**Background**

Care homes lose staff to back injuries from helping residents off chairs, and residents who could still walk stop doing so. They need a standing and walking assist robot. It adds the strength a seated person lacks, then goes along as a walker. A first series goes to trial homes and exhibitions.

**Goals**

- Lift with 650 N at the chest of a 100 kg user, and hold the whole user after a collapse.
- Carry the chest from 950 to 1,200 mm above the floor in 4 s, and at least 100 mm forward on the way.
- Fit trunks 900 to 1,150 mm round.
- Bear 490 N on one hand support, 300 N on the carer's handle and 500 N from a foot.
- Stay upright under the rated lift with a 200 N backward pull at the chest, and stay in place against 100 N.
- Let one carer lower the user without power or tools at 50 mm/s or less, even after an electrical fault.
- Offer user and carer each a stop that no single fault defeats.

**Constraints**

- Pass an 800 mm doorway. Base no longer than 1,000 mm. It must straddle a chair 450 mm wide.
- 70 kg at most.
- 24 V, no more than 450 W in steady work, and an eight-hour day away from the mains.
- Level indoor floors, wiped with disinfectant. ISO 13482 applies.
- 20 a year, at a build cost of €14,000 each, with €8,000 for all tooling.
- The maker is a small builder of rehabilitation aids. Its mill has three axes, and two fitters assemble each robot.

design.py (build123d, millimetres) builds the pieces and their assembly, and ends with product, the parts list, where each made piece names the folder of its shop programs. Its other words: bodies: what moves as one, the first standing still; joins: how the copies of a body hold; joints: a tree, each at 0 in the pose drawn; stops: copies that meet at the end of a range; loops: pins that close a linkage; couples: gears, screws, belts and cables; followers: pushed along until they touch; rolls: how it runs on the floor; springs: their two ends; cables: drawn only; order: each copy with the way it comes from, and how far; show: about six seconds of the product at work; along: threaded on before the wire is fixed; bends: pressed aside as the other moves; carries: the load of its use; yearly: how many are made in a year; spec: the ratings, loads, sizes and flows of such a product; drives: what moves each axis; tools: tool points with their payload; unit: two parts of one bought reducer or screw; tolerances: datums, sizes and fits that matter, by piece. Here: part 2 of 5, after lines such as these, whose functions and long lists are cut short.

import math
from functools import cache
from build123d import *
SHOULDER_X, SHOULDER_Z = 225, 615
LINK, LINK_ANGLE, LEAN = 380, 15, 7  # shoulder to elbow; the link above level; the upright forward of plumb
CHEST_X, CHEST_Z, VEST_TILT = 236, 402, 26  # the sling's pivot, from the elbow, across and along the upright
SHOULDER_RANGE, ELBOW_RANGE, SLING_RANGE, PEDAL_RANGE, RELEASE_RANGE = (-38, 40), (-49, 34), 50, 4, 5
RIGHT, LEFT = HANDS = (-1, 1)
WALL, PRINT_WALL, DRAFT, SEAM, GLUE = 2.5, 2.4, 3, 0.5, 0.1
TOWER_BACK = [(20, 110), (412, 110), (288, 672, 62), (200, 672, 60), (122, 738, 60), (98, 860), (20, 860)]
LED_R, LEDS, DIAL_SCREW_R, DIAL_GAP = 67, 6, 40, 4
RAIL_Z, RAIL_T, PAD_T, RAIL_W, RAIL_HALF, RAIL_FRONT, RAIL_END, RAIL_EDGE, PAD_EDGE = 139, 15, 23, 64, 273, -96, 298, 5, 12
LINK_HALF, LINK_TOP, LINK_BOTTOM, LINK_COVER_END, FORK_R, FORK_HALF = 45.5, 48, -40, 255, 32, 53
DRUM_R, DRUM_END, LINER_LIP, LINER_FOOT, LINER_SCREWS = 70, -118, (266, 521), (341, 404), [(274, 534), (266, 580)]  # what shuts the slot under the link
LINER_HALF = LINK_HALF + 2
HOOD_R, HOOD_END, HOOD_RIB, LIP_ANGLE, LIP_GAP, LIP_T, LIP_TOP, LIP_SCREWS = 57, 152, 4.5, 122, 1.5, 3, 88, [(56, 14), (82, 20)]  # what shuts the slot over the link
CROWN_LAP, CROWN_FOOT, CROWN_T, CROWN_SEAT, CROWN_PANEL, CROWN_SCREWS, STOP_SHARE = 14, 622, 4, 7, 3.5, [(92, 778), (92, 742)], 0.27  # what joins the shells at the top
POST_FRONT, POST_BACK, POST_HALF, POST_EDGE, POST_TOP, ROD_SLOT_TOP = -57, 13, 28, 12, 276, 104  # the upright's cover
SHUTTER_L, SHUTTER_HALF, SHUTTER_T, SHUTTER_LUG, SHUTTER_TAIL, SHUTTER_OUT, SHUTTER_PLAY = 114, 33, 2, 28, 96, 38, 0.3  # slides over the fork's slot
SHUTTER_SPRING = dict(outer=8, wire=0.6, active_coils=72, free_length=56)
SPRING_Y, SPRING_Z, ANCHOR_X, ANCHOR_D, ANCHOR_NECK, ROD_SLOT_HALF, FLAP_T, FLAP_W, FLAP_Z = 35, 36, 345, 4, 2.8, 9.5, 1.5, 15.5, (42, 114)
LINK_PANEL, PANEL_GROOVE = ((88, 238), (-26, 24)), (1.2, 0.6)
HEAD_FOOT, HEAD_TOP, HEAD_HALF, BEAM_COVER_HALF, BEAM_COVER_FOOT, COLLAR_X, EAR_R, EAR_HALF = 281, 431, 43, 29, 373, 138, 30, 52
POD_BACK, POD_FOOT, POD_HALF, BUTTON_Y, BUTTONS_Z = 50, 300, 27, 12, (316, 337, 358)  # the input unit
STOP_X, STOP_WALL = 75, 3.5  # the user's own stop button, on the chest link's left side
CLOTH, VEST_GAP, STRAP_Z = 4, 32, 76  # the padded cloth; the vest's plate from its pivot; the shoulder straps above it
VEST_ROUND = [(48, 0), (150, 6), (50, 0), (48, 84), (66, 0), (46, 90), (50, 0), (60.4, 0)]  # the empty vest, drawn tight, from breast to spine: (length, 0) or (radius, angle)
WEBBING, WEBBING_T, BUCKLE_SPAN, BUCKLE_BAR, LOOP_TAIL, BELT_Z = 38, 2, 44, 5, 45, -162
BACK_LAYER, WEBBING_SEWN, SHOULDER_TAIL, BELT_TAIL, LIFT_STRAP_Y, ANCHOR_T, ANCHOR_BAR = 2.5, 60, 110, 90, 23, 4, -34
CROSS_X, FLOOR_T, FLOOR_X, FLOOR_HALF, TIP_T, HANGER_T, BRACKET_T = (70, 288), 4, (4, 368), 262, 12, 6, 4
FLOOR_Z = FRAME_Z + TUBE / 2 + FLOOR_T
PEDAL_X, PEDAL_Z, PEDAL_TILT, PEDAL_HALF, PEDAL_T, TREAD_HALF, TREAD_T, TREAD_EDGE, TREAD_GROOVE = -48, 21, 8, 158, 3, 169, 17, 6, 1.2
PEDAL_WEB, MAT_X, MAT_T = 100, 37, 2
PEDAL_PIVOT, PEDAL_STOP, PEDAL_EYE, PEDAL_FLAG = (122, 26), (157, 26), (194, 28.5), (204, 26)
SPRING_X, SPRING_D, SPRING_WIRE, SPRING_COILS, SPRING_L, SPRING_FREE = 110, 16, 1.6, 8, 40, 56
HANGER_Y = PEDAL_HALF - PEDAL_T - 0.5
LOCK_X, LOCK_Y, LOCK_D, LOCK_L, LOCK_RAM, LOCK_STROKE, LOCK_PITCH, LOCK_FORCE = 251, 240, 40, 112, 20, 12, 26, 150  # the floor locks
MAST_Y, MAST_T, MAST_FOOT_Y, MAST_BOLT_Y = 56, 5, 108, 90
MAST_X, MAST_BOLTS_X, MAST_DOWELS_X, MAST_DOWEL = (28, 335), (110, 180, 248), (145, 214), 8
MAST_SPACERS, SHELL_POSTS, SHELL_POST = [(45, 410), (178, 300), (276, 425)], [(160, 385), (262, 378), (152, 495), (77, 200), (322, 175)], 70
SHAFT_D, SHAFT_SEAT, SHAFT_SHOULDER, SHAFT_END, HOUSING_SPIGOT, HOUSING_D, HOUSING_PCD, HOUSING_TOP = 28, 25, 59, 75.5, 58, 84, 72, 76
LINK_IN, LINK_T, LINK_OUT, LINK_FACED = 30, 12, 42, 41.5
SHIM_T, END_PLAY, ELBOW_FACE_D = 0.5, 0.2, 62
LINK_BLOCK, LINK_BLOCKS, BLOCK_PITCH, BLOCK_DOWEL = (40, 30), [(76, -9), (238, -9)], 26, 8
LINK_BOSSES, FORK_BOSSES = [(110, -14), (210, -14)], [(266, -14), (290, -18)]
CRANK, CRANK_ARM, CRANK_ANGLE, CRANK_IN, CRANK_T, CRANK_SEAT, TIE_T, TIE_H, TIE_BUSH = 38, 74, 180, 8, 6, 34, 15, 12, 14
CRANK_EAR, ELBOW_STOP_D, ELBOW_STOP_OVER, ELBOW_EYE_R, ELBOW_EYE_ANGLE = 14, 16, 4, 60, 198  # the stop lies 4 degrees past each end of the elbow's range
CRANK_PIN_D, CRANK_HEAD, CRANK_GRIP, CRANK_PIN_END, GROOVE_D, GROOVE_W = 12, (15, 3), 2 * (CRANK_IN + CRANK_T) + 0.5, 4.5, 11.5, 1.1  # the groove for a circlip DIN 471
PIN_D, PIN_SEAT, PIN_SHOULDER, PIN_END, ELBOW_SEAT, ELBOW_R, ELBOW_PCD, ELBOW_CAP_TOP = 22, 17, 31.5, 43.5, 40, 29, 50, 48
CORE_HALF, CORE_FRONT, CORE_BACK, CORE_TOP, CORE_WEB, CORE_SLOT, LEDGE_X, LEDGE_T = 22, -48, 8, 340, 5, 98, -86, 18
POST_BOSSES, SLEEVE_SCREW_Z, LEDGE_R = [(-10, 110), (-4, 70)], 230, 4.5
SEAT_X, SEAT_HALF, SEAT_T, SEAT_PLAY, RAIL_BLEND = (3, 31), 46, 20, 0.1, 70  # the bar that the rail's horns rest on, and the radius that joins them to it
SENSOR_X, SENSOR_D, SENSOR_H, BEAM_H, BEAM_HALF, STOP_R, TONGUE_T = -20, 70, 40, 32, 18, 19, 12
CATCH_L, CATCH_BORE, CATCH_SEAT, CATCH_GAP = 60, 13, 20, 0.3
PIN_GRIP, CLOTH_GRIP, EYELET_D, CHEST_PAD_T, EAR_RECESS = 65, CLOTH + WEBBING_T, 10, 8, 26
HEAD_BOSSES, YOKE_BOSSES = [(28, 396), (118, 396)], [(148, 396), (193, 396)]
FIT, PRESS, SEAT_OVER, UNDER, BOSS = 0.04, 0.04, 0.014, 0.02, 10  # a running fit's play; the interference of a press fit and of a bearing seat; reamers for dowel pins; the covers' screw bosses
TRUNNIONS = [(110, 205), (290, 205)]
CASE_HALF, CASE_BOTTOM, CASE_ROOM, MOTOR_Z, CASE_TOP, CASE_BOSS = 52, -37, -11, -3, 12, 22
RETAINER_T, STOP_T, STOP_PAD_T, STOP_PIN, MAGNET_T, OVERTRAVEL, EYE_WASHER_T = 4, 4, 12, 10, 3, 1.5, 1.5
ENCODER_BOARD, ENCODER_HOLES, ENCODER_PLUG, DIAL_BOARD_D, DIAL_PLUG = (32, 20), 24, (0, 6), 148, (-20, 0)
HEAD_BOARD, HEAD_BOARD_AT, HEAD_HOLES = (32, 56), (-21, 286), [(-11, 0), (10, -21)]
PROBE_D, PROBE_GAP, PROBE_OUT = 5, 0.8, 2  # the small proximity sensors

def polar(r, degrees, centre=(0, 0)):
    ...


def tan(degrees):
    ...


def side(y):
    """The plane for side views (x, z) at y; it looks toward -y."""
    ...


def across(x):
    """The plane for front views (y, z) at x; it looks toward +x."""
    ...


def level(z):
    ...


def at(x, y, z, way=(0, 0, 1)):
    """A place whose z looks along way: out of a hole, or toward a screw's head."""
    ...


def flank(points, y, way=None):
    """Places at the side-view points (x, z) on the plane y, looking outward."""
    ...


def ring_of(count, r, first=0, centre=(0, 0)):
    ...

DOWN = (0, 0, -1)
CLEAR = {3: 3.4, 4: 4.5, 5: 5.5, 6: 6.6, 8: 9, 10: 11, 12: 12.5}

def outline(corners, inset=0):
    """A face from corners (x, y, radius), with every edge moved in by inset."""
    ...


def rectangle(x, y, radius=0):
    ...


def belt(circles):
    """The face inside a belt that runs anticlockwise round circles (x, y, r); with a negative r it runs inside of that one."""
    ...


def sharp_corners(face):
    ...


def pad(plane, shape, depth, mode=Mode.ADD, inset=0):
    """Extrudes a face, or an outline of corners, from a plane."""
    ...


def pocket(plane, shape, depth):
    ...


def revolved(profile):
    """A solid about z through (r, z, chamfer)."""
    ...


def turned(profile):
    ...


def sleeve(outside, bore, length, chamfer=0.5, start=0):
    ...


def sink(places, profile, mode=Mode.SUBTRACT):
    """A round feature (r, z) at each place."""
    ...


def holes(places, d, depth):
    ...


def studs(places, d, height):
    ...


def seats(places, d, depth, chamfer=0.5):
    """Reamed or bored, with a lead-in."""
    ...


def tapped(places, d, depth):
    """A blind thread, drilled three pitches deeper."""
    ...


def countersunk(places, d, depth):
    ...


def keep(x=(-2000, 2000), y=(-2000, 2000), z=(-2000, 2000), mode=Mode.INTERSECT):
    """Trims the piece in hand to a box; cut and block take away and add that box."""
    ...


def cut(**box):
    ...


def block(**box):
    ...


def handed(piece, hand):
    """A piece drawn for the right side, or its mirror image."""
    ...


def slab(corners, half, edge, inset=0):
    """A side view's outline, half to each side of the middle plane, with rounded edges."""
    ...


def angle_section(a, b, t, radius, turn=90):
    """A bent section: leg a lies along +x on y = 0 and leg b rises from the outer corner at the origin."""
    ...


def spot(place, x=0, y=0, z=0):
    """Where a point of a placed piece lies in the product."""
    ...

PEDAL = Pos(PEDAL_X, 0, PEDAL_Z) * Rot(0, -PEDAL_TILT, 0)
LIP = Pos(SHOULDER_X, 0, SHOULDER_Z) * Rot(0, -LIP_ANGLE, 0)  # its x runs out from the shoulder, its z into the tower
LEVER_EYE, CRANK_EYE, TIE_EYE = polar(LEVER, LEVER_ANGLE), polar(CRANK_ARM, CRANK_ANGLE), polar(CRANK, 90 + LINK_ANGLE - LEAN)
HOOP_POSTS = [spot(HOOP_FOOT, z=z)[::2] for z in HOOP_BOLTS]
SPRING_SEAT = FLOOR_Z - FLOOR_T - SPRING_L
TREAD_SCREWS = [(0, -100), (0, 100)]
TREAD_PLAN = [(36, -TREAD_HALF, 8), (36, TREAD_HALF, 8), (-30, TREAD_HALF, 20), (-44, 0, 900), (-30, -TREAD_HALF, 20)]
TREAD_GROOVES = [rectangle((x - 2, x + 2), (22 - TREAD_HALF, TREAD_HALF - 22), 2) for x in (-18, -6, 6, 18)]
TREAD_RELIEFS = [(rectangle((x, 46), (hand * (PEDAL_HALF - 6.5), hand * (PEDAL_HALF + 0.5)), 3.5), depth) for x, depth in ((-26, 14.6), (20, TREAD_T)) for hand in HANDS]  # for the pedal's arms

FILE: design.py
def make_pedal():
    t, h = PEDAL_T, PEDAL_HALF
    swing = (PEDAL_STOP[0] - PEDAL_PIVOT[0]) * tan(PEDAL_RANGE)
    tongue = [(10, 0, 1), (5.5, 0), (5.5, 8, 3), (-5.5, 8, 3), (-5.5, 0), (-10, 0, 1)]  # seats the spring
    tail = [(*spot(PEDAL.inverse(), SPRING_X + x, 0, SPRING_SEAT + z)[::2], *radius) for x, z, *radius in tongue]
    with BuildPart() as pedal:
        pad(across(-22), [(-h, 14), (-h, 0, 2 * t), (h, 0, 2 * t), (h, 14), (h - t, 14), (h - t, t, t), (t - h, t, t), (t - h, 14)], PEDAL_WEB + 22)
        for y in (h, t - h):
            with BuildSketch(side(y)):
                add(outline([(-22, 2 * t), (PEDAL_WEB, 2 * t), (PEDAL_WEB, 9), (PEDAL_FLAG[0], 14, 4), (*PEDAL_FLAG, 2), (PEDAL_STOP[0] + 24, PEDAL_FLAG[1], 3), *tail, (PEDAL_STOP[0] - 3, 40, 3), (112, 40, 40), (30, 24, 6), (24, 17), (-22, 17, 4)]))
                with Locations(PEDAL_PIVOT):
                    Circle(4, mode=Mode.SUBTRACT)
                with Locations((PEDAL_STOP[0], PEDAL_STOP[1] - swing / 2)):
                    RectangleRounded(9, 8 + swing, 2, mode=Mode.SUBTRACT)
            extrude(amount=t)
        holes([at(x, y, t) for x, y in TREAD_SCREWS], CLEAR[4], t)
    return pedal.part


def make_tread():
    top = PEDAL_T + TREAD_T
    with BuildPart() as tread:
        pad(level(PEDAL_T), TREAD_PLAN, TREAD_T)
        fillet(tread.edges().group_by(Axis.Z)[-1], TREAD_EDGE)
        for groove in TREAD_GROOVES:
            pocket(level(top - TREAD_GROOVE), groove, TREAD_GROOVE)
        for relief, depth in TREAD_RELIEFS:
            pocket(level(PEDAL_T), relief, depth)
        holes([at(x, y, PEDAL_T, DOWN) for x, y in TREAD_SCREWS], 3.4, 12)
    return tread.part


def make_pedal_mat():
    half = PEDAL_HALF - 2 * PEDAL_T - 1
    with BuildPart() as mat:
        pad(level(PEDAL_T), rectangle((MAT_X, PEDAL_WEB), (-half, half), 3), MAT_T)
    return mat.part


PEDAL_GRIP = PEDAL_HALF - HANGER_Y + HANGER_T + 0.6


def make_pedal_pin():
    r, z = 4 - FIT, -PEDAL_GRIP
    return turned([(0, 3), (7, 3, 0.5), (7, 0), (r, 0), (r, z), (3, z), (3, z - 0.75), (r, z - 0.75), (r, z - 3.5, 0.5), (0, z - 3.5)])


def make_pedal_spring():
    with BuildPart() as spring:
        with BuildSketch():
            Circle(SPRING_D / 2)
            Circle(SPRING_D / 2 - SPRING_WIRE, mode=Mode.SUBTRACT)
        extrude(amount=SPRING_L)
    return spring.part


# ---------------------------------------------------------------- twin-wheel castors, bought; the origin is on the floor under the stem
def make_castor_stem(top, d, stem, body, reach, **_):
    return turned([(0, top + reach), (stem / 2, top + reach, 0.6), (stem / 2, top), (stem * 1.4, top), (stem * 1.4, d + 3), (body / 4, d + 3), (body / 4, d * 0.7), (0, d * 0.7)])


def make_castor_body(d, trail, body, **_):
    way = math.copysign(1, trail)
    with BuildPart() as fork:
        with BuildSketch(side(body / 2)):
            with Locations((trail, d / 2)):
                Circle(d * 0.45)
            add(outline(rectangle((-way * body * 0.6, trail), (d / 2, d + 3), 3)))
            add(outline(rectangle((trail, trail + way * d * 0.58), (d * 0.68, d * 0.76), d * 0.03)))  # the parking lock's tab
        extrude(amount=body)
        holes([at(0, 0, d + 3)], body / 2 + 0.1, d * 0.3 + 3.5)
        holes(flank([(trail, d / 2)], body / 2), d / 10 + 0.1, body)
    return fork.part


def make_castor_wheels(d, wheel, body, **_):
    a, b, r = body / 2 + 0.3, body / 2 + wheel, d * 0.44
    half = [(d / 20, a), (r, a), (r, b), (r - 3, b + 1), (4, b + 1.5), (0, b + 1.5)]
    return turned([(x, -z) for x, z in half[::-1]] + half)


def make_castor_tyre(d, wheel, **_):
    with BuildPart() as tyre:
        revolve(Plane.XZ * outline([(d * 0.44, 0.5), (d / 2, 0.5, d * 0.04), (d / 2, wheel, d * 0.04), (d * 0.44, wheel)]), axis=Axis.Z)
    return tyre.part


# ---------------------------------------------------------------- floor locks, bought; the controller runs each foot down until its motor's current shows the force
LOCK_TOP = FLOOR_Z - FLOOR_T


def make_floor_lock():
    foot, r = LOCK_TOP - LOCK_L, LOCK_RAM / 2 + FIT
    with BuildPart() as lock:
        add(revolved([(0, LOCK_TOP), (LOCK_D / 2, LOCK_TOP, 0.5), (LOCK_D / 2, foot, 2), (r, foot), (r, foot + 25), (r + 2, foot + 25), (r + 2, foot + 44), (0, foot + 44)]))
        holes([at(x, y, LOCK_TOP) for x, y in ring_of(2, LOCK_PITCH / 2)], 6, 14)
    return lock.part


def make_lock_foot():
    top, r = LOCK_TOP - LOCK_L + 44, LOCK_RAM / 2
    return turned([(0, LOCK_STROKE), (19, LOCK_STROKE, 1), (19, LOCK_STROKE + 10, 3), (r, LOCK_STROKE + 10), (r, top - 4), (r + 2, top - 4), (r + 2, top), (0, top)])


# ---------------------------------------------------------------- mast and shoulder
MAST_OUT = MAST_Y + MAST_T
HOUSING_SCREWS = ring_of(4, HOUSING_PCD / 2, 45)
TRUNNION_SCREWS = ring_of(2, 13)
GUARD_SCREWS = LINER_SCREWS + [spot(LIP, x, 0, z)[::2] for x, z in LIP_SCREWS] + CROWN_SCREWS
MAST_WINDOWS = [rectangle((62, 150), (245, 365), 16), [(205, 245, 16), (300, 245, 16), (282, 352, 16), (205, 352, 16)], rectangle((68, 128), (400, 545), 16), [(178, 410, 14), (255, 410, 14), (240, 552, 14), (178, 552, 14)], [(102, 612, 12), (160, 612, 12), (160, 648, 12), (102, 700, 10)]]
MAST_HORN = [(202, SHOULDER_Z + 43, 40), (113, 733, 60), (102, 788, 8), (82, 788, 8), (82, 610, 24)]  # carries the slot's lip and the crown frame


def make_mast_plate(hand):
    bend, shoulder = FLOOR_Z + 2 * MAST_T + 1, (SHOULDER_X, SHOULDER_Z)
    with BuildPart() as plate:
        pad(Plane((MAST_X[1], -MAST_Y, FLOOR_Z), x_dir=(0, -1, 0), z_dir=(-1, 0, 0)), angle_section(MAST_FOOT_Y - MAST_Y, bend - FLOOR_Z, MAST_T, MAST_T + 1), MAST_X[1] - MAST_X[0])
        with BuildSketch(side(-MAST_Y)):
            add(outline([(MAST_X[0], bend), (MAST_X[1], bend), (MAST_X[1], 240, 60), (SHOULDER_X + 35, SHOULDER_Z + 43, 42), *MAST_HORN, (MAST_X[0] - 10, 610, 14), (MAST_X[0] - 10, 560, 14), (MAST_X[0], 540, 30)]))
            for window in MAST_WINDOWS:
                add(outline(window), mode=Mode.SUBTRACT)
        extrude(amount=MAST_T)
        cut(x=(0, 86), y=(-200, -MAST_OUT - 12), z=(0, bend - 1))
        holes(flank([shoulder], -MAST_OUT), HOUSING_SPIGOT + 0.2, MAST_T)
        holes(flank(TRUNNIONS, -MAST_OUT), 12, MAST_T)
        holes(flank([(a + x, b + z) for (a, b), ring in ((shoulder, HOUSING_SCREWS), *((t, TRUNNION_SCREWS) for t in TRUNNIONS)) for x, z in ring], -MAST_OUT), 5, MAST_T)  # M5
        holes(flank(SHELL_POSTS, -MAST_OUT), 5, MAST_T)  # M5
        holes(flank(GUARD_SCREWS, -MAST_OUT), CLEAR[4], MAST_T)
        holes(flank(MAST_SPACERS + HOOP_POSTS, -MAST_OUT), CLEAR[8], MAST_T)
        holes([at(x, -MAST_BOLT_Y, FLOOR_Z + MAST_T) for x in MAST_BOLTS_X], CLEAR[10], MAST_T)
        holes([at(x, -MAST_BOLT_Y, FLOOR_Z + MAST_T) for x in MAST_DOWELS_X], MAST_DOWEL - UNDER, MAST_T)
    return handed(plate.part, hand)


def make_mast_spacer():
    with BuildPart() as spacer:
        add(revolved([(0, -MAST_Y), (9, -MAST_Y, 0.5), (9, MAST_Y, 0.5), (0, MAST_Y)]))
        tapped([at(0, 0, MAST_Y), at(0, 0, -MAST_Y, DOWN)], 8, 18)
    return spacer.part


def make_bearing_housing():
    """Bored through for a 6205, which only the cap locates; z is the distance from the middle plane."""
    with BuildPart() as housing:
        add(revolved([(26, MAST_Y, 0.8), (HOUSING_SPIGOT / 2, MAST_Y, 0.5), (HOUSING_SPIGOT / 2, MAST_OUT), (HOUSING_D / 2, MAST_OUT, 0.5), (HOUSING_D / 2, HOUSING_TOP, 0.5), (26, HOUSING_TOP, 0.8)]))
        with Locations(*HOUSING_SCREWS):
            Hole(CLEAR[5] / 2)
    return housing.part


def make_bearing_cap():
    """Bears on the outer ring through a shim, picked from 0.1 to 1 to take up the mast's and the link's tolerances."""
    ring, top = SHAFT_SHOULDER + 15 + SHIM_T, HOUSING_TOP + 4
    with BuildPart() as cap:
        add(revolved([(7, HOUSING_TOP + 0.3), (23, HOUSING_TOP + 0.3), (23, ring), (25.95, ring, 0.5), (25.95, HOUSING_TOP), (HOUSING_D / 2, HOUSING_TOP, 0.5), (HOUSING_D / 2, top, 0.5), (7, top, 0.5)]))
        with Locations(*HOUSING_SCREWS):
            Hole(CLEAR[5] / 2)
        with Locations(*ring_of(2, ENCODER_HOLES / 2)):
            Hole(1.5)  # M3
    return cap.part


def stepped_shaft(d, seat, shoulder, end):
    """Two m5 bearing seats, and a pocket for the encoder's magnet."""
    half = [(d / 2 - FIT / 2, shoulder, 0.5), ((seat + SEAT_OVER) / 2, shoulder), ((seat + SEAT_OVER) / 2, end, 0.8), (0, end)]
    with BuildPart() as shaft:
        add(revolved([(p[0], -p[1], *p[2:]) for p in half[::-1]] + half))
        holes([at(0, 0, end)], 6.1, 1.5)
    return shaft.part


def make_shoulder_shaft():
    with BuildPart() as shaft:
        add(stepped_shaft(SHAFT_D, SHAFT_SEAT, SHAFT_SHOULDER, SHAFT_END))
        for hand in HANDS:
            cut(y=(SHAFT_D / 2 - 1, SHAFT_D), z=(hand * (LINK_IN + 1), hand * (LINK_OUT - 1)))
    return shaft.part


def make_shoulder_ring():
    """Short by the link plate's tolerance, so that the bearing always reaches the shaft's shoulder."""
    return sleeve(33, SHAFT_D + 0.1, SHAFT_SHOULDER - LINK_OUT - 0.4, start=LINK_OUT)


def make_trunnion():
    """z is the distance from the middle plane."""
    with BuildPart() as pin:
        add(revolved([(0, CASE_HALF - 11.5), (6 - FIT / 2, CASE_HALF - 11.5, 0.8), (6 - FIT / 2, MAST_OUT), (19, MAST_OUT, 0.5), (19, MAST_OUT + 5, 0.5), (0, MAST_OUT + 5)]))
        holes([at(x, y, MAST_OUT + 5) for x, y in TRUNNION_SCREWS], CLEAR[5], 5)
    return pin.part


def make_trunnion_bush():
    """Its bore closes to size as it is pressed in."""
    face, bore = MAST_Y - 0.4, 6.015
    return turned([(bore, CASE_HALF - 12, 0.3), (8 + PRESS / 2, CASE_HALF - 12, 0.5), (8 + PRESS / 2, CASE_HALF), (10, CASE_HALF), (10, face, 0.3), (bore, face, 0.5)])


# ---------------------------------------------------------------- first link, bell crank and tie rod
LINK_SCREWS = [(x + way * BLOCK_PITCH / 2, z) for x, z in LINK_BLOCKS for way in (-1, 1)]
ELBOW_SCREWS = ring_of(3, ELBOW_PCD / 2, 0)
LINK_WINDOW, LEAD_HOLE = rectangle((128, 192), (-20, 14), 12), (291, 8)
ELBOW_FLOOR = PIN_SHOULDER + END_PLAY / 2  # this floor and the face for the cap are both measured from the plate's inner side
# The bell crank turns in the link as the upright does. Its ear meets the stop pin at one end of the elbow's range, and its heel at the other.
STOP_SPREAD = 2 * math.degrees(math.asin((CRANK_EAR + ELBOW_STOP_D / 2) / (2 * CRANK)))
ELBOW_STOPS = [ELBOW_RANGE[0] - ELBOW_STOP_OVER, ELBOW_RANGE[1] + ELBOW_STOP_OVER]
STOP_ANGLE = 90 + ELBOW_STOPS[0] - STOP_SPREAD
ELBOW_STOP, CRANK_HEEL = polar(CRANK, STOP_ANGLE), polar(CRANK, STOP_ANGLE - STOP_SPREAD - ELBOW_STOPS[1])
# A fan on the crank covers the whole face of the elbow's sensor within the range, and none of it at the stops; half-way between, the sensor stops both drives.
ELBOW_EYE = polar(ELBOW_EYE_R, ELBOW_EYE_ANGLE)
CRANK_FAN = [ELBOW_EYE_ANGLE - (end + stop) / 2 for end, stop in zip(ELBOW_RANGE, ELBOW_STOPS)]


def make_link_plate(hand):
    with BuildPart() as plate:
        pad(side(-LINK_IN), belt([(*LEVER_EYE, 16), (*ELBOW_EYE, 10), (0, -128.5, -100), (70, -4, 30), (228, -4, 30), (262, -49, -20), (LINK, 0, ELBOW_R), (0, 0, ELBOW_R), (-38, 51, -30)]), LINK_T)
        pocket(side(0), LINK_WINDOW, 50)
        seats(flank([(0, 0)], -LINK_OUT), SHAFT_D, LINK_T)
        holes(flank([(LINK, 0)], -LINK_OUT), ELBOW_FACE_D, LINK_OUT - LINK_FACED)
        seats(flank([(LINK, 0)], -LINK_FACED), ELBOW_SEAT, LINK_FACED - ELBOW_FLOOR)  # NJ 203
        seats(flank([ELBOW_STOP], -LINK_OUT), ELBOW_STOP_D - UNDER, LINK_T)
        seats(flank(LINK_BLOCKS, -LINK_OUT), BLOCK_DOWEL, LINK_T)
        holes(flank([(LINK, 0)], -LINK_OUT), ELBOW_SEAT - 6, LINK_T)
        holes(flank([(LINK + x, z) for x, z in ELBOW_SCREWS], -LINK_OUT), 3, LINK_T)  # M3
        holes(flank([LEVER_EYE], -LINK_OUT), 12, LINK_T)  # reamed in the right plate, M12 in the left
        holes(flank(LINK_BOSSES + FORK_BOSSES, -LINK_OUT), BOSS + 0.5, LINK_T)
        holes(flank([LEAD_HOLE], -LINK_OUT), 8, LINK_T)  # the elbow encoder's lead
        countersunk(flank(LINK_SCREWS, -LINK_OUT), 6, LINK_T)
        holes([at(0, -LINK_IN - LINK_T / 2, -32, DOWN)], 6, 20)  # M6
        holes([at(ANCHOR_X, -SPRING_Y, ELBOW_R)], ANCHOR_D - UNDER, 12)
        if hand == RIGHT:
            holes(flank([ELBOW_EYE], -LINK_OUT), PROBE_D, LINK_T)  # M5 x 0.5
    return handed(plate.part, hand)


def make_link_block():
    """One dowel runs through it into both plates, and brings their seats into line."""
    with BuildPart() as piece:
        Box(LINK_BLOCK[0], 2 * LINK_IN, LINK_BLOCK[1])
        holes(flank([(0, 0)], LINK_IN), BLOCK_DOWEL - UNDER, 2 * LINK_IN)
        for hand in HANDS:
            tapped(flank([(way * BLOCK_PITCH / 2, 0) for way in (-1, 1)], hand * LINK_IN), 6, 15)
    return piece.part


def make_lever_sleeve():
    return turned([(6.05, CRANK_IN, 0.3), (15, CRANK_IN, 0.3), (15, CRANK_IN + 4, 0.3), (8.5, CRANK_IN + 4), (8.5, LINK_IN, 0.5), (6.05, LINK_IN, 0.3)])


def make_eye_washer():
    """One on each side of a rod end keeps it from twisting on its ball, and so holds the ball nut against the screw's torque."""
    return plain_ring(30, 20, EYE_WASHER_T, CRANK_IN - EYE_WASHER_T)


def make_crank_plate():
    throats = [(*polar(CRANK - 2, STOP_ANGLE - stop + way * 2.5), -9) for stop, way in zip(ELBOW_STOPS, (-1, 1))]  # the stop pin runs between these
    (last, first), rim = CRANK_FAN, ELBOW_EYE_R + 5
    with BuildPart() as plate:
        with BuildSketch(side(CRANK_T / 2)) as shape:
            add(belt([(0, CRANK, CRANK_EAR), (-42, 5, 10), (-42, -16, 10), (*CRANK_HEEL, CRANK_EAR), throats[1], (0, 0, 26.5), throats[0]]))
            add(belt([(*CRANK_EYE, 15), (-20, -10, 22)]))
            with BuildSketch():
                Circle(rim)
                add(outline([(0, 0), polar(2 * rim, first), polar(2 * rim, last)]), mode=Mode.INTERSECT)
            fillet(sharp_corners(shape.face()), 2)
        extrude(amount=CRANK_T)
        holes(flank([(0, 0)], CRANK_T / 2), CRANK_SEAT, CRANK_T)
        holes(flank([(0, CRANK)], CRANK_T / 2), 12 - UNDER, CRANK_T)
        holes(flank([CRANK_EYE], CRANK_T / 2), 12, CRANK_T)
        holes(flank([CRANK_HEEL], CRANK_T / 2), 8 - UNDER, CRANK_T)  # a dowel clocks the two plates
    return plate.part


def make_crank_pin():
    """Pressed in, so that the bush turns on it and not it in the plates; its head and a circlip DIN 471 keep it there."""
    r, neck, z, (head, high) = CRANK_PIN_D / 2, GROOVE_D / 2, -CRANK_GRIP, CRANK_HEAD
    return turned([(0, high), (head / 2, high, 0.5), (head / 2, 0), (neck, 0), (neck, -GROOVE_W), (r, -GROOVE_W), (r, z), (neck, z), (neck, z - GROOVE_W), (r, z - GROOVE_W), (r, z - CRANK_PIN_END, 0.8), (0, z - CRANK_PIN_END)])


def make_crank_hub():
    r, end = CRANK_SEAT / 2 + PRESS / 2, LINK_IN - 0.2
    half = [(18.5, CRANK_IN, 0.3), (r, CRANK_IN), (r, CRANK_IN + CRANK_T + 2), (r - 0.5, CRANK_IN + CRANK_T + 4), (r - 0.5, end, 0.5), ((SHAFT_D + FIT) / 2, end, 0.5)]
    return turned([(p[0], -p[1], *p[2:]) for p in half[::-1]] + half)


def make_tie_rod():
    neck = TIE_H / 2 + 20
    with BuildPart() as rod:
        pad(side(TIE_T / 2), belt([(0, 0, 13), (30, -neck, -20), (LINK - 30, -neck, -20), (LINK, 0, 13), (LINK - 30, neck, -20), (30, neck, -20)]), TIE_T)
        seats(flank([(0, 0), (LINK, 0)], TIE_T / 2), TIE_BUSH, TIE_T)
    return rod.part


def make_tie_bush():
    return sleeve(TIE_BUSH, 12.05, TIE_T, 0.3, -TIE_T / 2)


# ---------------------------------------------------------------- elbow, upright and chest link
RAIL_SCREWS, HORN_SCREWS = ([(x, hand * y) for hand in HANDS] for x, y in ((LEDGE_X + 16, CORE_HALF / 2), (SEAT_X[1] - 10, SEAT_HALF - 10)))
SEAT_SCREWS = [(hand * CORE_HALF / 2, RAIL_Z - SEAT_T / 2) for hand in HANDS]
SEAT_GROOVE = rectangle((-CORE_HALF - 10, CORE_HALF + 10), (RAIL_Z - SEAT_T, RAIL_Z + SEAT_PLAY))
SENSOR_FEET = [(SENSOR_X + x, y) for x in (-17, 17) for y in (-15, 15)]
SENSOR_HEADS = [(SENSOR_X + x, y) for x in (-28, 28) for y in (-8, 8)]
CORE_POCKET = rectangle((CORE_FRONT + 8, CORE_BACK - 10), (RAIL_Z + RAIL_T, CORE_TOP - 24), 9)
HEAD = flank([HEAD_BOARD_AT], CORE_WEB + DIAL_GAP)[0]  # the head board, in the left pocket; its y runs down
CABLE_GROOVE = [(-52, 10), (-27, 10), (-27, RAIL_Z + 30), (-39, RAIL_Z + 30), (-39, 66, 10), (-52, 50)]
ROD_SLOT = rectangle((-CRANK_IN, CRANK_IN), (-40, CORE_SLOT), CRANK_IN)
BEAM_Z = CORE_TOP + SENSOR_H


def make_elbow_pin():
    with BuildPart() as pin:
        add(stepped_shaft(PIN_D, PIN_SEAT, PIN_SHOULDER, PIN_END))
        cut(y=(PIN_D / 2 - 1, PIN_D), z=(-CORE_HALF + 2, -CRANK_IN - 2))
    return pin.part


def make_elbow_ring():
    return sleeve(25, PIN_D + 0.1, PIN_SHOULDER - CORE_HALF, start=CORE_HALF)


def make_elbow_cap():
    r, ring = ELBOW_SEAT / 2, ELBOW_FLOOR + 12
    with BuildPart() as cap:
        add(revolved([(7, ring + 0.7), (r - 3, ring + 0.7), (r - 3, ring), (r + 0.05, ring), (r + 0.05, LINK_FACED, 0.3), (ELBOW_R, LINK_FACED, 0.3), (ELBOW_R, ELBOW_CAP_TOP, 0.5), (7, ELBOW_CAP_TOP, 0.5)]))
        with Locations(*ELBOW_SCREWS):
            Hole(CLEAR[3] / 2)
        with Locations(*ring_of(2, ENCODER_HOLES / 2, 90)):
            Hole(1.5)  # M3
    return cap.part


def upright_outline(corner=LEDGE_R):
    seat = RAIL_Z + RAIL_T
    return [(-10, -22, 21), (22, -22, 21), (22, 14, 21), (CORE_BACK, 46, 30), (CORE_BACK, CORE_TOP), (CORE_FRONT, CORE_TOP), (CORE_FRONT, seat + LEDGE_T, 9), (LEDGE_X, seat + LEDGE_T, 4), (LEDGE_X, seat), (CORE_FRONT, seat, corner), (CORE_FRONT, 66, 20), (-22, 20, 20), (-24, -8, 10)]

def make_upright():
    with BuildPart() as core:
        pad(side(CORE_HALF), upright_outline(), 2 * CORE_HALF)
        pocket(side(CORE_HALF), CORE_POCKET, CORE_HALF - CORE_WEB)
        pocket(side(-CORE_WEB), CORE_POCKET, CORE_HALF - CORE_WEB)
        pocket(side(CORE_HALF), CABLE_GROOVE, 8)
        pocket(across(SEAT_X[0]), SEAT_GROOVE, 10)
        tapped([at(SEAT_X[0], y, z, (1, 0, 0)) for y, z in SEAT_SCREWS], 8, 20)
        holes([HEAD * Pos(x, y, -DIAL_GAP) for x, y in HEAD_HOLES], 3, 2 * CORE_WEB)  # M3
        pocket(across(-60), ROD_SLOT, 100)
        seats(flank([(0, 0)], CORE_HALF), PIN_D, 2 * CORE_HALF)
        seats(flank([TIE_EYE], CORE_HALF), 12 - UNDER, 2 * CORE_HALF)
        holes(flank(POST_BOSSES, CORE_HALF), BOSS + 0.5, 2 * CORE_HALF)
        holes([at(0, -(CORE_HALF + CRANK_IN) / 2, -24, DOWN)], 6, 16)  # M6
        holes([at(x, y, RAIL_Z + RAIL_T, DOWN) for x, y in RAIL_SCREWS], 8, LEDGE_T + 1)  # M8
        tapped([at(x, y, CORE_TOP) for x, y in SENSOR_FEET], 6, 14)
        tapped([at(SENSOR_X, 0, CORE_TOP)], 10, 18)
        tapped([at(CORE_BACK, 0, SLEEVE_SCREW_Z, (1, 0, 0))], 4, 9)
    return core.part


def make_force_sensor():
    with BuildPart() as sensor:
        r = SENSOR_D / 2
        add(Pos(SENSOR_X, 0, CORE_TOP) * revolved([(0, 0), (r, 0, 1), (r, 22), (r - 2, 22), (r - 2, 24), (r, 24), (r, SENSOR_H, 1), (0, SENSOR_H)]))
        sink([at(x, y, BEAM_Z) for x, y in SENSOR_FEET], [(5.5, 0), (5.5, 8 - SENSOR_H), (3.3, 8 - SENSOR_H), (3.3, -SENSOR_H)])
        holes([at(x, y, BEAM_Z) for x, y in SENSOR_HEADS], 6, 13)
        holes([at(SENSOR_X, 0, BEAM_Z)], CATCH_BORE + 1, SENSOR_H)
    return sensor.part


def shoulder_screw(d, length, size, reach, head, height):
    """Bought, ISO 7379; the origin is where its shoulder seats."""
    with BuildPart() as screw:
        add(revolved([(0, -reach), (size / 2, -reach, 0.6), (size / 2, 0), (d / 2 - 0.01, 0), (d / 2 - 0.01, length), (head / 2, length), (head / 2, length + height, 0.8), (0, length + height)]))
        pocket(level(length + height - 5), hexagon(d / 2), 5)
    return screw.part


def make_catch_screw():
    """It stands clear of sensor and beam, and holds the beam only if the sensor gives way."""
    return shoulder_screw(12, CATCH_L, 10, 16, 18, 9)


BEAM_POCKET = rectangle((44, 102), (BEAM_Z + 6, BEAM_Z + BEAM_H - 6), 8)

BEAM_SLOT = rectangle((CHEST_X - 34, CHEST_X + 40), (-TONGUE_T / 2 - 0.3, TONGUE_T / 2 + 0.3), TONGUE_T / 2 + 0.3)


def chest_beam_outline():
    top, eye = BEAM_Z + BEAM_H, CHEST_Z - BEAM_Z
    return [(SENSOR_X - 35, BEAM_Z), (CHEST_X + eye, BEAM_Z, eye), (CHEST_X + eye, CHEST_Z + eye, eye), (CHEST_X - 24, CHEST_Z + eye, 20), (CHEST_X - 44, top, 20), (SENSOR_X - 35, top)]


def make_chest_beam():
    with BuildPart() as beam:
        pad(side(BEAM_HALF), chest_beam_outline(), 2 * BEAM_HALF)
        pocket(side(50), BEAM_POCKET, 100)
        pocket(level(BEAM_Z), BEAM_SLOT, 60)
        seats(flank([(CHEST_X, CHEST_Z)], BEAM_HALF), 12, 50)
        seats(flank([(CHEST_X - STOP_R, CHEST_Z)], BEAM_HALF), 6 - UNDER, 50)
        holes(flank(HEAD_BOSSES + YOKE_BOSSES, BEAM_HALF), BOSS + 0.5, 50)
        sink([at(x, y, BEAM_Z + BEAM_H) for x, y in SENSOR_HEADS], [(5.5, 0), (5.5, -7), (3.3, -7), (3.3, -BEAM_H)])
        holes([at(SENSOR_X, 0, BEAM_Z + BEAM_H)], CATCH_BORE, BEAM_H)
        holes([at(SENSOR_X, 0, BEAM_Z + BEAM_H)], CATCH_SEAT, SENSOR_H + BEAM_H - CATCH_L + CATCH_GAP)
    return beam.part


CHEST_SCREWS = [(0, -15), (0, 15)]


def make_buckle_tongue():
    """The notch in its nose meets the stop pin at both ends of the sling's swing."""
    low = 180 + LEAN + VEST_TILT
    flanks = [polar(3, a + 90 * way, polar(r, a)) for a, way, radii in ((low, 1, (40, STOP_R - 4)), (low - SLING_RANGE, -1, (STOP_R - 4, 40))) for r in radii]
    with BuildPart() as tongue:
        pad(side(TONGUE_T / 2), [(VEST_GAP, -24), (VEST_GAP, 24), (-25, 24, 24), (-25, -24, 24)], TONGUE_T)
        pocket(side(TONGUE_T / 2), [flanks[0], (*flanks[1], 1), (*polar(STOP_R - 0.5, low - SLING_RANGE / 2), 12), (*flanks[2], 1), flanks[3]], TONGUE_T)
        seats(flank([(0, 0)], TONGUE_T / 2), 12, TONGUE_T, 1)
        tapped([at(VEST_GAP, y, z, (1, 0, 0)) for y, z in CHEST_SCREWS], 6, 14)
    return tongue.part


CHEST_PLATE, ANCHOR_HALF = rectangle((-30, 30), (-34, 30), 12), LIFT_STRAP_Y + WEBBING / 2 + 6


def chest_layer(shape, thickness, d):
    with BuildPart() as layer:
        pad(across(0), shape, thickness)
        holes([at(thickness, y, z, (1, 0, 0)) for y, z in CHEST_SCREWS], d, thickness)
    return layer.part


def make_chest_plate():
    return chest_layer(CHEST_PLATE, 3, CLEAR[6])


def make_anchor_plate():
    """Inside the vest; the two lift straps hang in its slots, so the cloth's holes carry nothing"""
    with BuildPart() as plate:
        add(chest_layer(rectangle((-ANCHOR_HALF, ANCHOR_HALF), (ANCHOR_BAR - 10, 24), 6), ANCHOR_T, CLEAR[6]))
        with BuildSketch(across(0)):
            with Locations(*[(hand * LIFT_STRAP_Y, ANCHOR_BAR + 3) for hand in HANDS]):
                RectangleRounded(WEBBING + 2, 6, 1)
        extrude(amount=ANCHOR_T, mode=Mode.SUBTRACT)
    return plate.part


def make_chest_pad():
    """Keeps the anchor plate and the screws' heads off the user's breastbone."""
    return chest_layer(rectangle((-ANCHOR_HALF, ANCHOR_HALF), (ANCHOR_BAR + 6, 24), 6), CHEST_PAD_T, 12)


def make_chest_eyelet():
    """The screws clamp through it; it leaves room for the cloth and the lift straps."""
    return plain_ring(EYELET_D, CLEAR[6], CLOTH_GRIP)


PIN_HEAD = PIN_GRIP - BEAM_HALF - 0.2


def make_release_pin():
    """Bought; two fingers hook under its flange while the thumb presses the button, which lets in the balls behind the beam. z is the distance from the middle plane"""
    flange = EAR_HALF + 20
    with BuildPart() as pin:
        add(revolved([(0, -28), (5.97, -28, 1), (5.97, PIN_HEAD), (12.5, PIN_HEAD), (12.5, EAR_HALF, 1), (8, EAR_HALF), (8, flange, 2), (19, flange, 1), (19, flange + 5, 1.5), (5, flange + 5), (5, flange + 10, 0.5), (0, flange + 10)]))
        with Locations(*[(x, 0, PIN_HEAD - PIN_GRIP - 1.4) for x in (-4.9, 4.9)]):
            Sphere(1.8)
    return pin.part


def make_ear_plug():
    """Shuts the recess over the release pin's tip."""
    r = EAR_RECESS / 2 - 0.2
    return turned([(0, PIN_HEAD - 0.4), (r, PIN_HEAD - 0.4, 0.5), (r, EAR_HALF + 1, 1), (6, EAR_HALF + 1), (6, EAR_HALF + 2.5, 0.5), (0, EAR_HALF + 2.5)])


# ---------------------------------------------------------------- rail
def rail_outline(horns=False):
    """The plate under the pad runs on past the upright as two horns; over the link it is too deep for a hand to go round it."""
    tip, inner, bar = RAIL_W / 2 - 1, RAIL_W - RAIL_HALF, RAIL_FRONT + RAIL_W
    half = [(RAIL_FRONT + 22, 12 - RAIL_HALF, 115), (RAIL_END, -RAIL_HALF, tip), (RAIL_END, inner, tip), (bar + 20, inner + 10, 60)]
    half += [(bar + 8, -80, RAIL_BLEND), (SEAT_X[1] + RAIL_EDGE, -SEAT_HALF - RAIL_EDGE, 16)] * horns
    return [(RAIL_FRONT, 0, 700), *half, *[(bar, 0, 600)] * (not horns), *[(x, -y, r) for x, y, r in half[::-1]]]


RAIL_NOTCH = rectangle((CORE_FRONT - LEDGE_R, 60), (-CORE_HALF - 0.3, CORE_HALF + 0.3), LEDGE_R)  # the upright's sides clock the rail
PAD_NOTCH = rectangle((POST_FRONT - SEAM, 20), (-POST_HALF - SEAM, POST_HALF + SEAM), POST_EDGE)
PAD_POCKET = rectangle((LEDGE_X - 1, 0), (-CORE_HALF - 3, CORE_HALF + 3), 7)


def make_rail():
    with BuildPart() as rail:
        pad(level(RAIL_Z), rail_outline(True), RAIL_T)
        fillet(rail.edges().group_by(Axis.Z)[0], RAIL_EDGE)
        pocket(level(RAIL_Z), RAIL_NOTCH, RAIL_T)
        holes([at(x, y, RAIL_Z, DOWN) for x, y in RAIL_SCREWS + HORN_SCREWS], CLEAR[8], RAIL_T)
    return rail.part


SEAT_PLAN = rectangle(SEAT_X, (-SEAT_HALF, SEAT_HALF), 8)


def make_rail_seat():
    """Lies in a groove in the upright's back. The loaded rail presses down on it and up under the ledge, so that no screw is pried"""
    with BuildPart() as seat:
        pad(level(RAIL_Z - SEAT_T), SEAT_PLAN, SEAT_T)
        holes([at(x, y, RAIL_Z) for x, y in HORN_SCREWS], 8, SEAT_T)  # M8
        holes([at(SEAT_X[1], y, z, (1, 0, 0)) for y, z in SEAT_SCREWS], CLEAR[8], SEAT_X[1] - SEAT_X[0])
    return seat.part


def make_rail_pad():
    seat = level(RAIL_Z + RAIL_T)
    with BuildPart() as foam:
        pad(seat, rail_outline(), PAD_T)
        fillet(foam.edges().group_by(Axis.Z)[-1], PAD_EDGE)
        pocket(seat, PAD_NOTCH, PAD_T)
        pocket(seat, PAD_POCKET, LEDGE_T + 1)
    return foam.part


# ---------------------------------------------------------------- printed covers of the arm: the left half's screws go into the right half's bosses
def bosses(points, hand, core, wall):
    """Bosses that pass through the link's core and bear on its side, at core from the middle plane"""
    sink(flank(points, 0, hand), [(BOSS / 2, 0.1), (BOSS / 2, core + 0.1), (BOSS / 2 + 2.5, core + 0.1), (BOSS / 2 + 2.5, wall)], Mode.ADD)
    if hand == LEFT:
        sink(flank(points, 0, hand), [(1.9, 0), (1.9, 3), (3.6, 3), (3.6, 80)])
    else:
        sink(flank(points, 0, hand), [(1.4, 0), (1.4, 12)])


def half_shell(body, hand):
    add(body(0))
    add(body(PRINT_WALL), mode=Mode.SUBTRACT)
    keep(y=(hand * 0.1, hand * 200))


@cache
def link_body(inset):
    def drum(r, first, last):
        return (*polar(r / math.cos(math.radians(last - first) / 2), (first + last) / 2), r)

    first, last, rise, end = DRUM_END - 6, -42, 66, HOOD_END + 6  # the arcs round the shoulder, under it and over it
    under, over = polar(DRUM_R, last), polar(HOOD_R, rise)
    return slab([
        polar(20, first - 90, polar(DRUM_R, first)), drum(DRUM_R, first, last), (under[0] - (LINK_BOTTOM - under[1]) * tan(last), LINK_BOTTOM, 10), (300, LINK_BOTTOM),
        (300, LINK_TOP), (over[0] - (LINK_TOP - over[1]) * tan(rise), LINK_TOP, 10), drum(HOOD_R, rise, end), polar(20, end + 90, polar(HOOD_R, end)),
    ], LINK_HALF, 7, inset)


def make_link_cover(hand):
    """Round the shoulder it runs on as two drums, which shut the tower's slot in every pose: the lower on the brush, the upper under the lip."""
    nose, slit = -24, CRANK_FAN[1] + ELBOW_STOPS[0] - 3
    with BuildPart() as cover:
        half_shell(link_body, hand)
        with BuildPart():  # a rib under the tongue that the slit leaves
            sink(flank([(0, 0)], 0, hand), [(HOOD_R - 1, 0.1), (HOOD_R - 1, CRANK_IN - 0.8)], Mode.ADD)
            holes(flank([(0, 0)], hand * CRANK_IN), 2 * (HOOD_R - HOOD_RIB), CRANK_IN)
            pad(side(60), [(0, 0), polar(100, 72), polar(100, HOOD_END + 3)], 120, Mode.INTERSECT)
        pad(side(60), [(nose, 80), polar(100, HOOD_END), (nose, nose * tan(HOOD_END)), (nose, nose * tan(DRUM_END)), polar(100, DRUM_END), (LINK_COVER_END, -90), (LINK_COVER_END, 80)], 120, Mode.INTERSECT)
        pocket(side(hand * (CRANK_IN + CRANK_T / 2) + CRANK_T / 2 + 0.8), [(0, 0), polar(100, slit), polar(100, HOOD_END + 3)], CRANK_T + 1.6)  # for a crank plate; too narrow for a finger
        cut(x=(-50, -16), y=(-15, 15), z=(-80, 0))  # for the bell crank's ram
        holes(flank([(0, 0)], hand * 50), 34, 10)
        panel, (wide, deep) = rectangle(*LINK_PANEL, 10), PANEL_GROOVE
        pocket(side(hand * LINK_HALF + deep), outline(panel) - outline(panel, wide), 2 * deep)
        bosses(LINK_BOSSES, hand, LINK_OUT, LINK_HALF - 1)
    return cover.part


LINER = Plane((LINER_LIP[0], 0, LINER_LIP[1]), x_dir=(LINER_FOOT[0] - LINER_LIP[0], 0, LINER_FOOT[1] - LINER_LIP[1]), z_dir=(LINER_LIP[1] - LINER_FOOT[1], 0, LINER_FOOT[0] - LINER_LIP[0])).location  # x runs down its floor


def make_slot_liner():
    """A trough behind the tower's slot. Its floor falls away from the lowered link, and stays 25 clear of it at the lip"""
    own = lambda x, z: spot(LINER.inverse(), x, 0, z)[::2]
    (x0, z0), (x1, z1, _) = TOWER_BACK[1:3]
    length, screws = math.dist(LINER_LIP, LINER_FOOT), [own(*screw) for screw in LINER_SCREWS]
    top = LINER_FOOT[0] + (SHOULDER_Z - LINER_FOOT[1]) * (x1 - x0) / (z1 - z0)  # the cheeks follow the rear wall
    with BuildPart() as liner:
        block(x=(0, length), y=(-LINER_HALF, 0), z=(-PRINT_WALL, 0))
        pad(side(-LINER_HALF), [(length, -PRINT_WALL), (length, 0), (*own(top, SHOULDER_Z), 4), (*own(top - 20, SHOULDER_Z), 4), (-40, -PRINT_WALL)], PRINT_WALL)
        studs(flank(screws, -LINER_HALF), BOSS, MAST_Y - LINER_HALF - 0.1)
        holes(flank(screws, -MAST_Y), 2.8, MAST_Y - LINER_HALF)
        mirror(about=Plane.XZ)
    return liner.part


def make_slot_lip():
    """Stands in the front of the tower's slot, keeps its sides apart, and shuts it down to the upper drum; the levers stay behind it"""
    with BuildPart() as lip:
        pad(side(0), rectangle((HOOD_R + LIP_GAP, LIP_TOP), (0, LIP_T), 1), LINER_HALF - 0.2)
        block(x=(HOOD_R + LIP_GAP + 1, HOOD_R + LIP_GAP + 7), y=(-LINER_HALF - 4, -LINK_HALF), z=(1, 10))
        pad(side(-LINK_HALF - 1), [(48, 1, 3), (66, 1), (90, 12, 4), (90, 28, 6), (48, 22, 6)], MAST_Y - LINK_HALF - 1.1)
        holes(flank(LIP_SCREWS, -MAST_Y), 2.8, MAST_Y - LINK_HALF - 1)
        mirror(about=Plane.XZ)
    return lip.part


def make_slot_brush():
    """Bought; glued behind the liner's lip, its bristles shut the gap to the drum"""
    with BuildPart() as brush:
        pad(side(LINER_HALF - SEAM), [(12, -PRINT_WALL), (0, -PRINT_WALL), (-29, 13), (-29, 10), (0, -PRINT_WALL - 3), (12, -PRINT_WALL - 3)], 2 * (LINER_HALF - SEAM))
    return brush.part


SHUTTER_Z = LINK_TOP + SHUTTER_PLAY / 2
SHUTTER_NOSE = LINK + POST_FRONT / math.cos(math.radians(LINK_ANGLE - LEAN)) + SHUTTER_Z * tan(LINK_ANGLE - LEAN)
SHUTTER_PEG = SHUTTER_NOSE - SHUTTER_TAIL + ANCHOR_D
SHUTTER_RANGE = [LINK_COVER_END + SHUTTER_LUG - SHUTTER_NOSE, SHUTTER_OUT]
SPRING_ENDS = SHUTTER_PEG + ANCHOR_D / 2, ANCHOR_X - ANCHOR_D / 2


@cache
def fork_body(inset):
    nose = LINK_COVER_END - 24
    with BuildPart() as body:
        add(slab(rectangle((nose, LINK + FORK_R), (-FORK_R, FORK_R), FORK_R), FORK_HALF, 4, inset))
        add(slab([(nose, 0), (LINK + 20, 0), (LINK + 20, 20), (LINK - 8, LINK_TOP - 0.5, 14), (nose, LINK_TOP - 0.5)], LINK_HALF, 7, inset))
        for hand in HANDS:
            sink(flank([(LINK, 0)], 0, hand), [(24 - inset, FORK_HALF - 6), (24 - inset, FORK_HALF + 3 - inset / 2), (19 - inset / 2, FORK_HALF + 8 - inset)], Mode.ADD)
    return body.part


def make_fork_cover(hand):
    with BuildPart() as cover:
        half_shell(fork_body, hand)
        cut(x=(0, LINK_COVER_END + SEAM), y=(-LINK_HALF - 0.3, LINK_HALF + 0.3))
        cut(x=(LINK_COVER_END, LINK_COVER_END + 12), y=(-LINK_OUT - 1, LINK_OUT + 1), z=(-60, 0))
        pocket(side(POST_HALF + 1.5), [(250, 60), (250, 24), (272, 0), (LINK, -20), (LINK, -60), (450, -60), (450, 60)], 2 * POST_HALF + 3)
        stop = SHUTTER_NOSE + SHUTTER_OUT - 2  # for the shutter's tail
        block(x=(stop, stop + PRINT_WALL), y=(hand * LINK_IN, hand * (LINK_HALF - 2)), z=(SPRING_Z, LINK_TOP - 4))
        bosses(FORK_BOSSES, hand, LINK_OUT, FORK_HALF - 1)
    return cover.part


def make_elbow_shutter():
    """Covers the fork's slot; two light springs keep its nose on the upright, and two tails run under the link's top. x is from the nose."""
    edge, under = POST_HALF + 1.5 - SHUTTER_PLAY, LINK_TOP - 0.5 - PRINT_WALL - SHUTTER_PLAY
    with BuildPart() as shutter:
        pad(level(SHUTTER_Z), [(0, -SHUTTER_HALF, 2), (0, SHUTTER_HALF, 2), (-SHUTTER_L, SHUTTER_HALF, 4), (-SHUTTER_L, -SHUTTER_HALF, 4)], SHUTTER_T)
        for hand in HANDS:
            wall = (hand * (edge - PRINT_WALL), hand * edge)
            block(x=(-SHUTTER_LUG, -2), y=wall, z=(under, SHUTTER_Z))
            block(x=(-SHUTTER_TAIL, -2), y=wall, z=(under - 10, under))
            block(x=(-SHUTTER_TAIL, -2), y=(hand * edge, hand * (LINK_HALF - 7.5)), z=(under - PRINT_WALL, under))
            add(Pos(SHUTTER_PEG - SHUTTER_NOSE, hand * SPRING_Y, SPRING_Z) * Rot(180, 0, 0) * necked_pin(under - 1 - SPRING_Z))
    return shutter.part


def necked_pin(foot):
    """A spring's hook lies in the neck, at the origin."""
    r, neck = ANCHOR_D / 2, ANCHOR_NECK / 2
    return revolved([(0, -foot), (r, -foot, 0.4), (r, -0.8), (neck, -0.7), (neck, 0.7), (r, 0.8), (r, 4, 0.4), (0, 4)])


def make_spring_anchor():
    with BuildPart() as pin:
        add(necked_pin(16))
    return pin.part


def make_shutter_spring():
    return plain_ring(SHUTTER_SPRING["outer"], SHUTTER_SPRING["outer"] - 2 * SHUTTER_SPRING["wire"], SPRING_ENDS[1] - SPRING_ENDS[0])


def make_rod_flap():
    """Glued behind each edge of the tie rod's slot; the rod parts the two, and they keep fingers out."""
    with BuildPart() as flap:
        pad(across(POST_FRONT + PRINT_WALL), rectangle((-FLAP_W / 2, FLAP_W / 2), FLAP_Z, 3), FLAP_T)
    return flap.part


@cache
def post_body(inset):
    return slab([(-13, -27, 26), (27, -27, 26), (27, 16, 26), (POST_BACK, 50, 30), (POST_BACK, 200), (POST_FRONT, 200), (POST_FRONT, 18, 20)], POST_HALF, POST_EDGE, inset)


HARNESS_PORT = [(-48, 23), (-23, -3), (-32, -12), (-59, 16)]


def make_elbow_cover(hand):
    with BuildPart() as cover:
        half_shell(post_body, hand)
        keep(z=(-50, RAIL_Z - SEAM))
        cut(x=(-70, -17), y=(-ROD_SLOT_HALF, ROD_SLOT_HALF), z=(-40, ROD_SLOT_TOP))
        cut(x=(SEAT_X[0] - SEAM, 40), z=(RAIL_Z - SEAT_T - SEAM, RAIL_Z))
        holes(flank([(0, 0)], hand * 30), 27, 8)
        bosses(POST_BOSSES, hand, CORE_HALF, POST_HALF - 1)
        if hand == LEFT:
            pocket(side(23), HARNESS_PORT, 23)
        else:
            holes([at(0, -(CORE_HALF + CRANK_IN) / 2, -30, DOWN)], 7, 8)  # for the set screw's key
    return cover.part


def make_upright_sleeve():
    section = rectangle((POST_FRONT, POST_BACK), (-POST_HALF, POST_HALF), POST_EDGE)
    with BuildPart() as cover:
        pad(level(RAIL_Z), section, POST_TOP - RAIL_Z)
        pad(level(RAIL_Z), section, POST_TOP - RAIL_Z, Mode.SUBTRACT, PRINT_WALL)
        block(x=(CORE_BACK, POST_BACK - 1), y=(-6, 6), z=(RAIL_Z, POST_TOP))  # a rib that bears on the upright
        cut(x=(-70, CORE_FRONT + 2), y=(-CORE_HALF - SEAM, CORE_HALF + SEAM), z=(0, RAIL_Z + RAIL_T + LEDGE_T + 2))
        for hand in HANDS:
            cut(y=(hand * (CORE_HALF - SEAM), hand * 40), z=(0, RAIL_Z + RAIL_T + SEAM))
        holes([at(POST_BACK, 0, SLEEVE_SCREW_Z, (1, 0, 0))], CLEAR[4], 6)
    return cover.part


@cache
def head_body(inset):
    front, back = SENSOR_X - 46, SENSOR_X + 46
    with BuildPart() as body:
        pad(level(HEAD_FOOT), [(front, -HEAD_HALF, 42), (back, -HEAD_HALF, 22), (back, HEAD_HALF, 22), (front, HEAD_HALF, 42)], 200, inset=inset)
        pad(side(60), [(-90, HEAD_FOOT - 6), (50, HEAD_FOOT + 62), (50, HEAD_TOP + 1), (-90, HEAD_TOP - 16)], 120, Mode.INTERSECT, inset)
        fillet(body.faces().sort_by(Axis.Z)[-1].edges(), 8 - inset)
        pad(level(HEAD_FOOT - 10), [(front + 4, -34, 30), (back - 7, -34, 18), (back - 7, 34, 18), (front + 4, 34, 30)], 80, inset=inset)
        add(slab([(-20, BEAM_COVER_FOOT), (200, BEAM_COVER_FOOT), (200, HEAD_TOP), (24, HEAD_TOP, 60), (-20, HEAD_TOP - 12)], BEAM_COVER_HALF, 9, inset))
        add(slab(rectangle((0, POD_BACK), (POD_FOOT, BEAM_COVER_FOOT + 20), 8), POD_HALF, 5, inset))
    return body.part


BUTTONS = [at(POD_BACK, BUTTON_Y, z, (1, 0, 0)) for z in BUTTONS_Z]
CHEST_STOP = flank([(STOP_X, BEAM_Z + BEAM_H / 2)], BEAM_COVER_HALF)[0]


def make_head_cover(hand):
    with BuildPart() as cover:
        half_shell(head_body, hand)
        keep(x=(-100, COLLAR_X), z=(HEAD_FOOT, 500))
        bosses(HEAD_BOSSES, hand, BEAM_HALF, BEAM_COVER_HALF - 1)
        if hand == LEFT:
            holes(BUTTONS, 12.2, PRINT_WALL)
            studs([CHEST_STOP * Pos(0, 0, -STOP_WALL)], 24, STOP_WALL - 1)
            holes([CHEST_STOP], 16.2, STOP_WALL)
    return cover.part


@cache
def yoke_body(inset):
    with BuildPart() as body:
        for x, high, half, edge in ((COLLAR_X - 20, COLLAR_X + 30), 32, 34, 11), ((COLLAR_X + 22, COLLAR_X + 56), 34, 42, 12):
            add(slab(rectangle(x, (CHEST_Z - high, CHEST_Z + high), 13), half, edge, inset))
        add(slab([(COLLAR_X + 42, CHEST_Z - EAR_R, 12), (CHEST_X + EAR_R, CHEST_Z - EAR_R, EAR_R), (CHEST_X + EAR_R, CHEST_Z + EAR_R, EAR_R), (COLLAR_X + 42, CHEST_Z + EAR_R, 12)], EAR_HALF, 7, inset))
    return body.part


def make_yoke_cover(hand):
    with BuildPart() as cover:
        half_shell(yoke_body, hand)
        keep(x=(COLLAR_X + SEAM, 400))
        cut(x=(CHEST_X - 14, 400), y=(-TONGUE_T / 2 - 1, TONGUE_T / 2 + 1))
        for x in YOKE_BOSSES[1][0], CHEST_X:  # ribs
            pad(across(x - PRINT_WALL / 2), rectangle((hand * (CORE_HALF + 1), hand * (EAR_HALF - 1)), (CHEST_Z - EAR_R + 1, CHEST_Z + EAR_R - 1), 6), PRINT_WALL)
        bosses(YOKE_BOSSES[:1], hand, BEAM_HALF, 33)
        bosses(YOKE_BOSSES[1:], hand, BEAM_HALF, EAR_HALF - 1)
        pivot = flank([(CHEST_X, CHEST_Z)], 0, hand)
        sink(pivot, [(9, CORE_HALF + 1), (9, PIN_HEAD - 9), (15, PIN_HEAD - 3), (15, EAR_HALF - 1)], Mode.ADD)
        sink(pivot, [(6.2, 0), (6.2, PIN_HEAD - 0.4), (13, PIN_HEAD - 0.4), (13, EAR_HALF)])
    return cover.part


# ---------------------------------------------------------------- vest: three layers of padded cloth round one oval; s runs round it from the breast, z up
def vest_strips(layer):
    """The flats and arcs of a layer's left half, as (s from, s to, plane at its start, radius, angle); layer 0 is outermost."""
    point, heading, s, strips = Vector(VEST_GAP + 3 + CLOTH * (layer + 0.5), 0), 0, 0, []
    for size, angle in VEST_ROUND:
        along = Vector(math.sin(math.radians(heading)), math.cos(math.radians(heading)))
        plane, radius = Plane(point, x_dir=along, z_dir=along.cross(Vector(0, 0, 1))), (size - CLOTH * layer) * bool(angle)
        length = radius * math.radians(angle) or size
        strips.append((s, s + length, plane, radius, angle))
        point, heading, s = plane.from_local_coords((radius * math.sin(math.radians(angle)) or size, 0, radius * (1 - math.cos(math.radians(angle))))), heading + angle, s + length
    return strips


def strap(layer, strip, radius, length, drop=0):
    """A shoulder strap that leaves a flat and bends level: its root on the pattern (two ends), its bend's radius and angle, and its level length."""
    start, end, plane, _, _ = vest_strips(layer)[strip]
    up = Vector(-math.sin(math.radians(VEST_TILT)), 0, math.cos(math.radians(VEST_TILT)))
    angle = (-plane.z_dir).get_angle(up)
    slope = -plane.x_dir.dot(up) / up.Z
    corner = (STRAP_Z - CLOTH / 2 - drop - plane.origin.dot(up)) / up.Z
    root = corner - radius * tan(angle / 2) * math.hypot(1, slope)
    return (start + 3, root + 3 * slope), (end - 3, root + (end - start - 3) * slope), radius, angle, length


FRONT_STRAP, BACK_STRAP = strap(0, 2, 20, 22), strap(BACK_LAYER, 6, 46, 42, CLOTH + WEBBING_T)


def vest_pattern(layer):
    """The left half of a panel in the flat, without its strap."""
    s = [strip[0] for strip in vest_strips(layer)] + [vest_strips(layer)[-1][1]]
    if layer == 0:
        a, b = FRONT_STRAP[:2]
        return [(0, -198), (s[2], -198), (s[2] + 4, -130, 150), (s[3] - 4, -40), (s[3], b[1] - 10), b, a, (s[2], a[1] - 6), (s[1], a[1] - 6), (0, a[1] - 6)]
    if layer == 1:
        end = s[5] - BUCKLE_SPAN - 2 * (BUCKLE_BAR + 1)
        return [(s[1], -196), (end, -196), (end, -116), (s[4], -98), (s[3], -22), (s[2], -22), (s[1], -60)]
    a, b = BACK_STRAP[:2]
    return [(s[4], -184), (s[5], -190), (s[6], -222), (s[7], -260), (s[8] - 32, -274), (s[8], -276), (s[8], 48), (s[8] - 40, 48), (s[7], b[1] - 6), b, a, (s[6], a[1] - 8), (s[5], -110), (s[4] + 30, -138), (s[4], -140)]
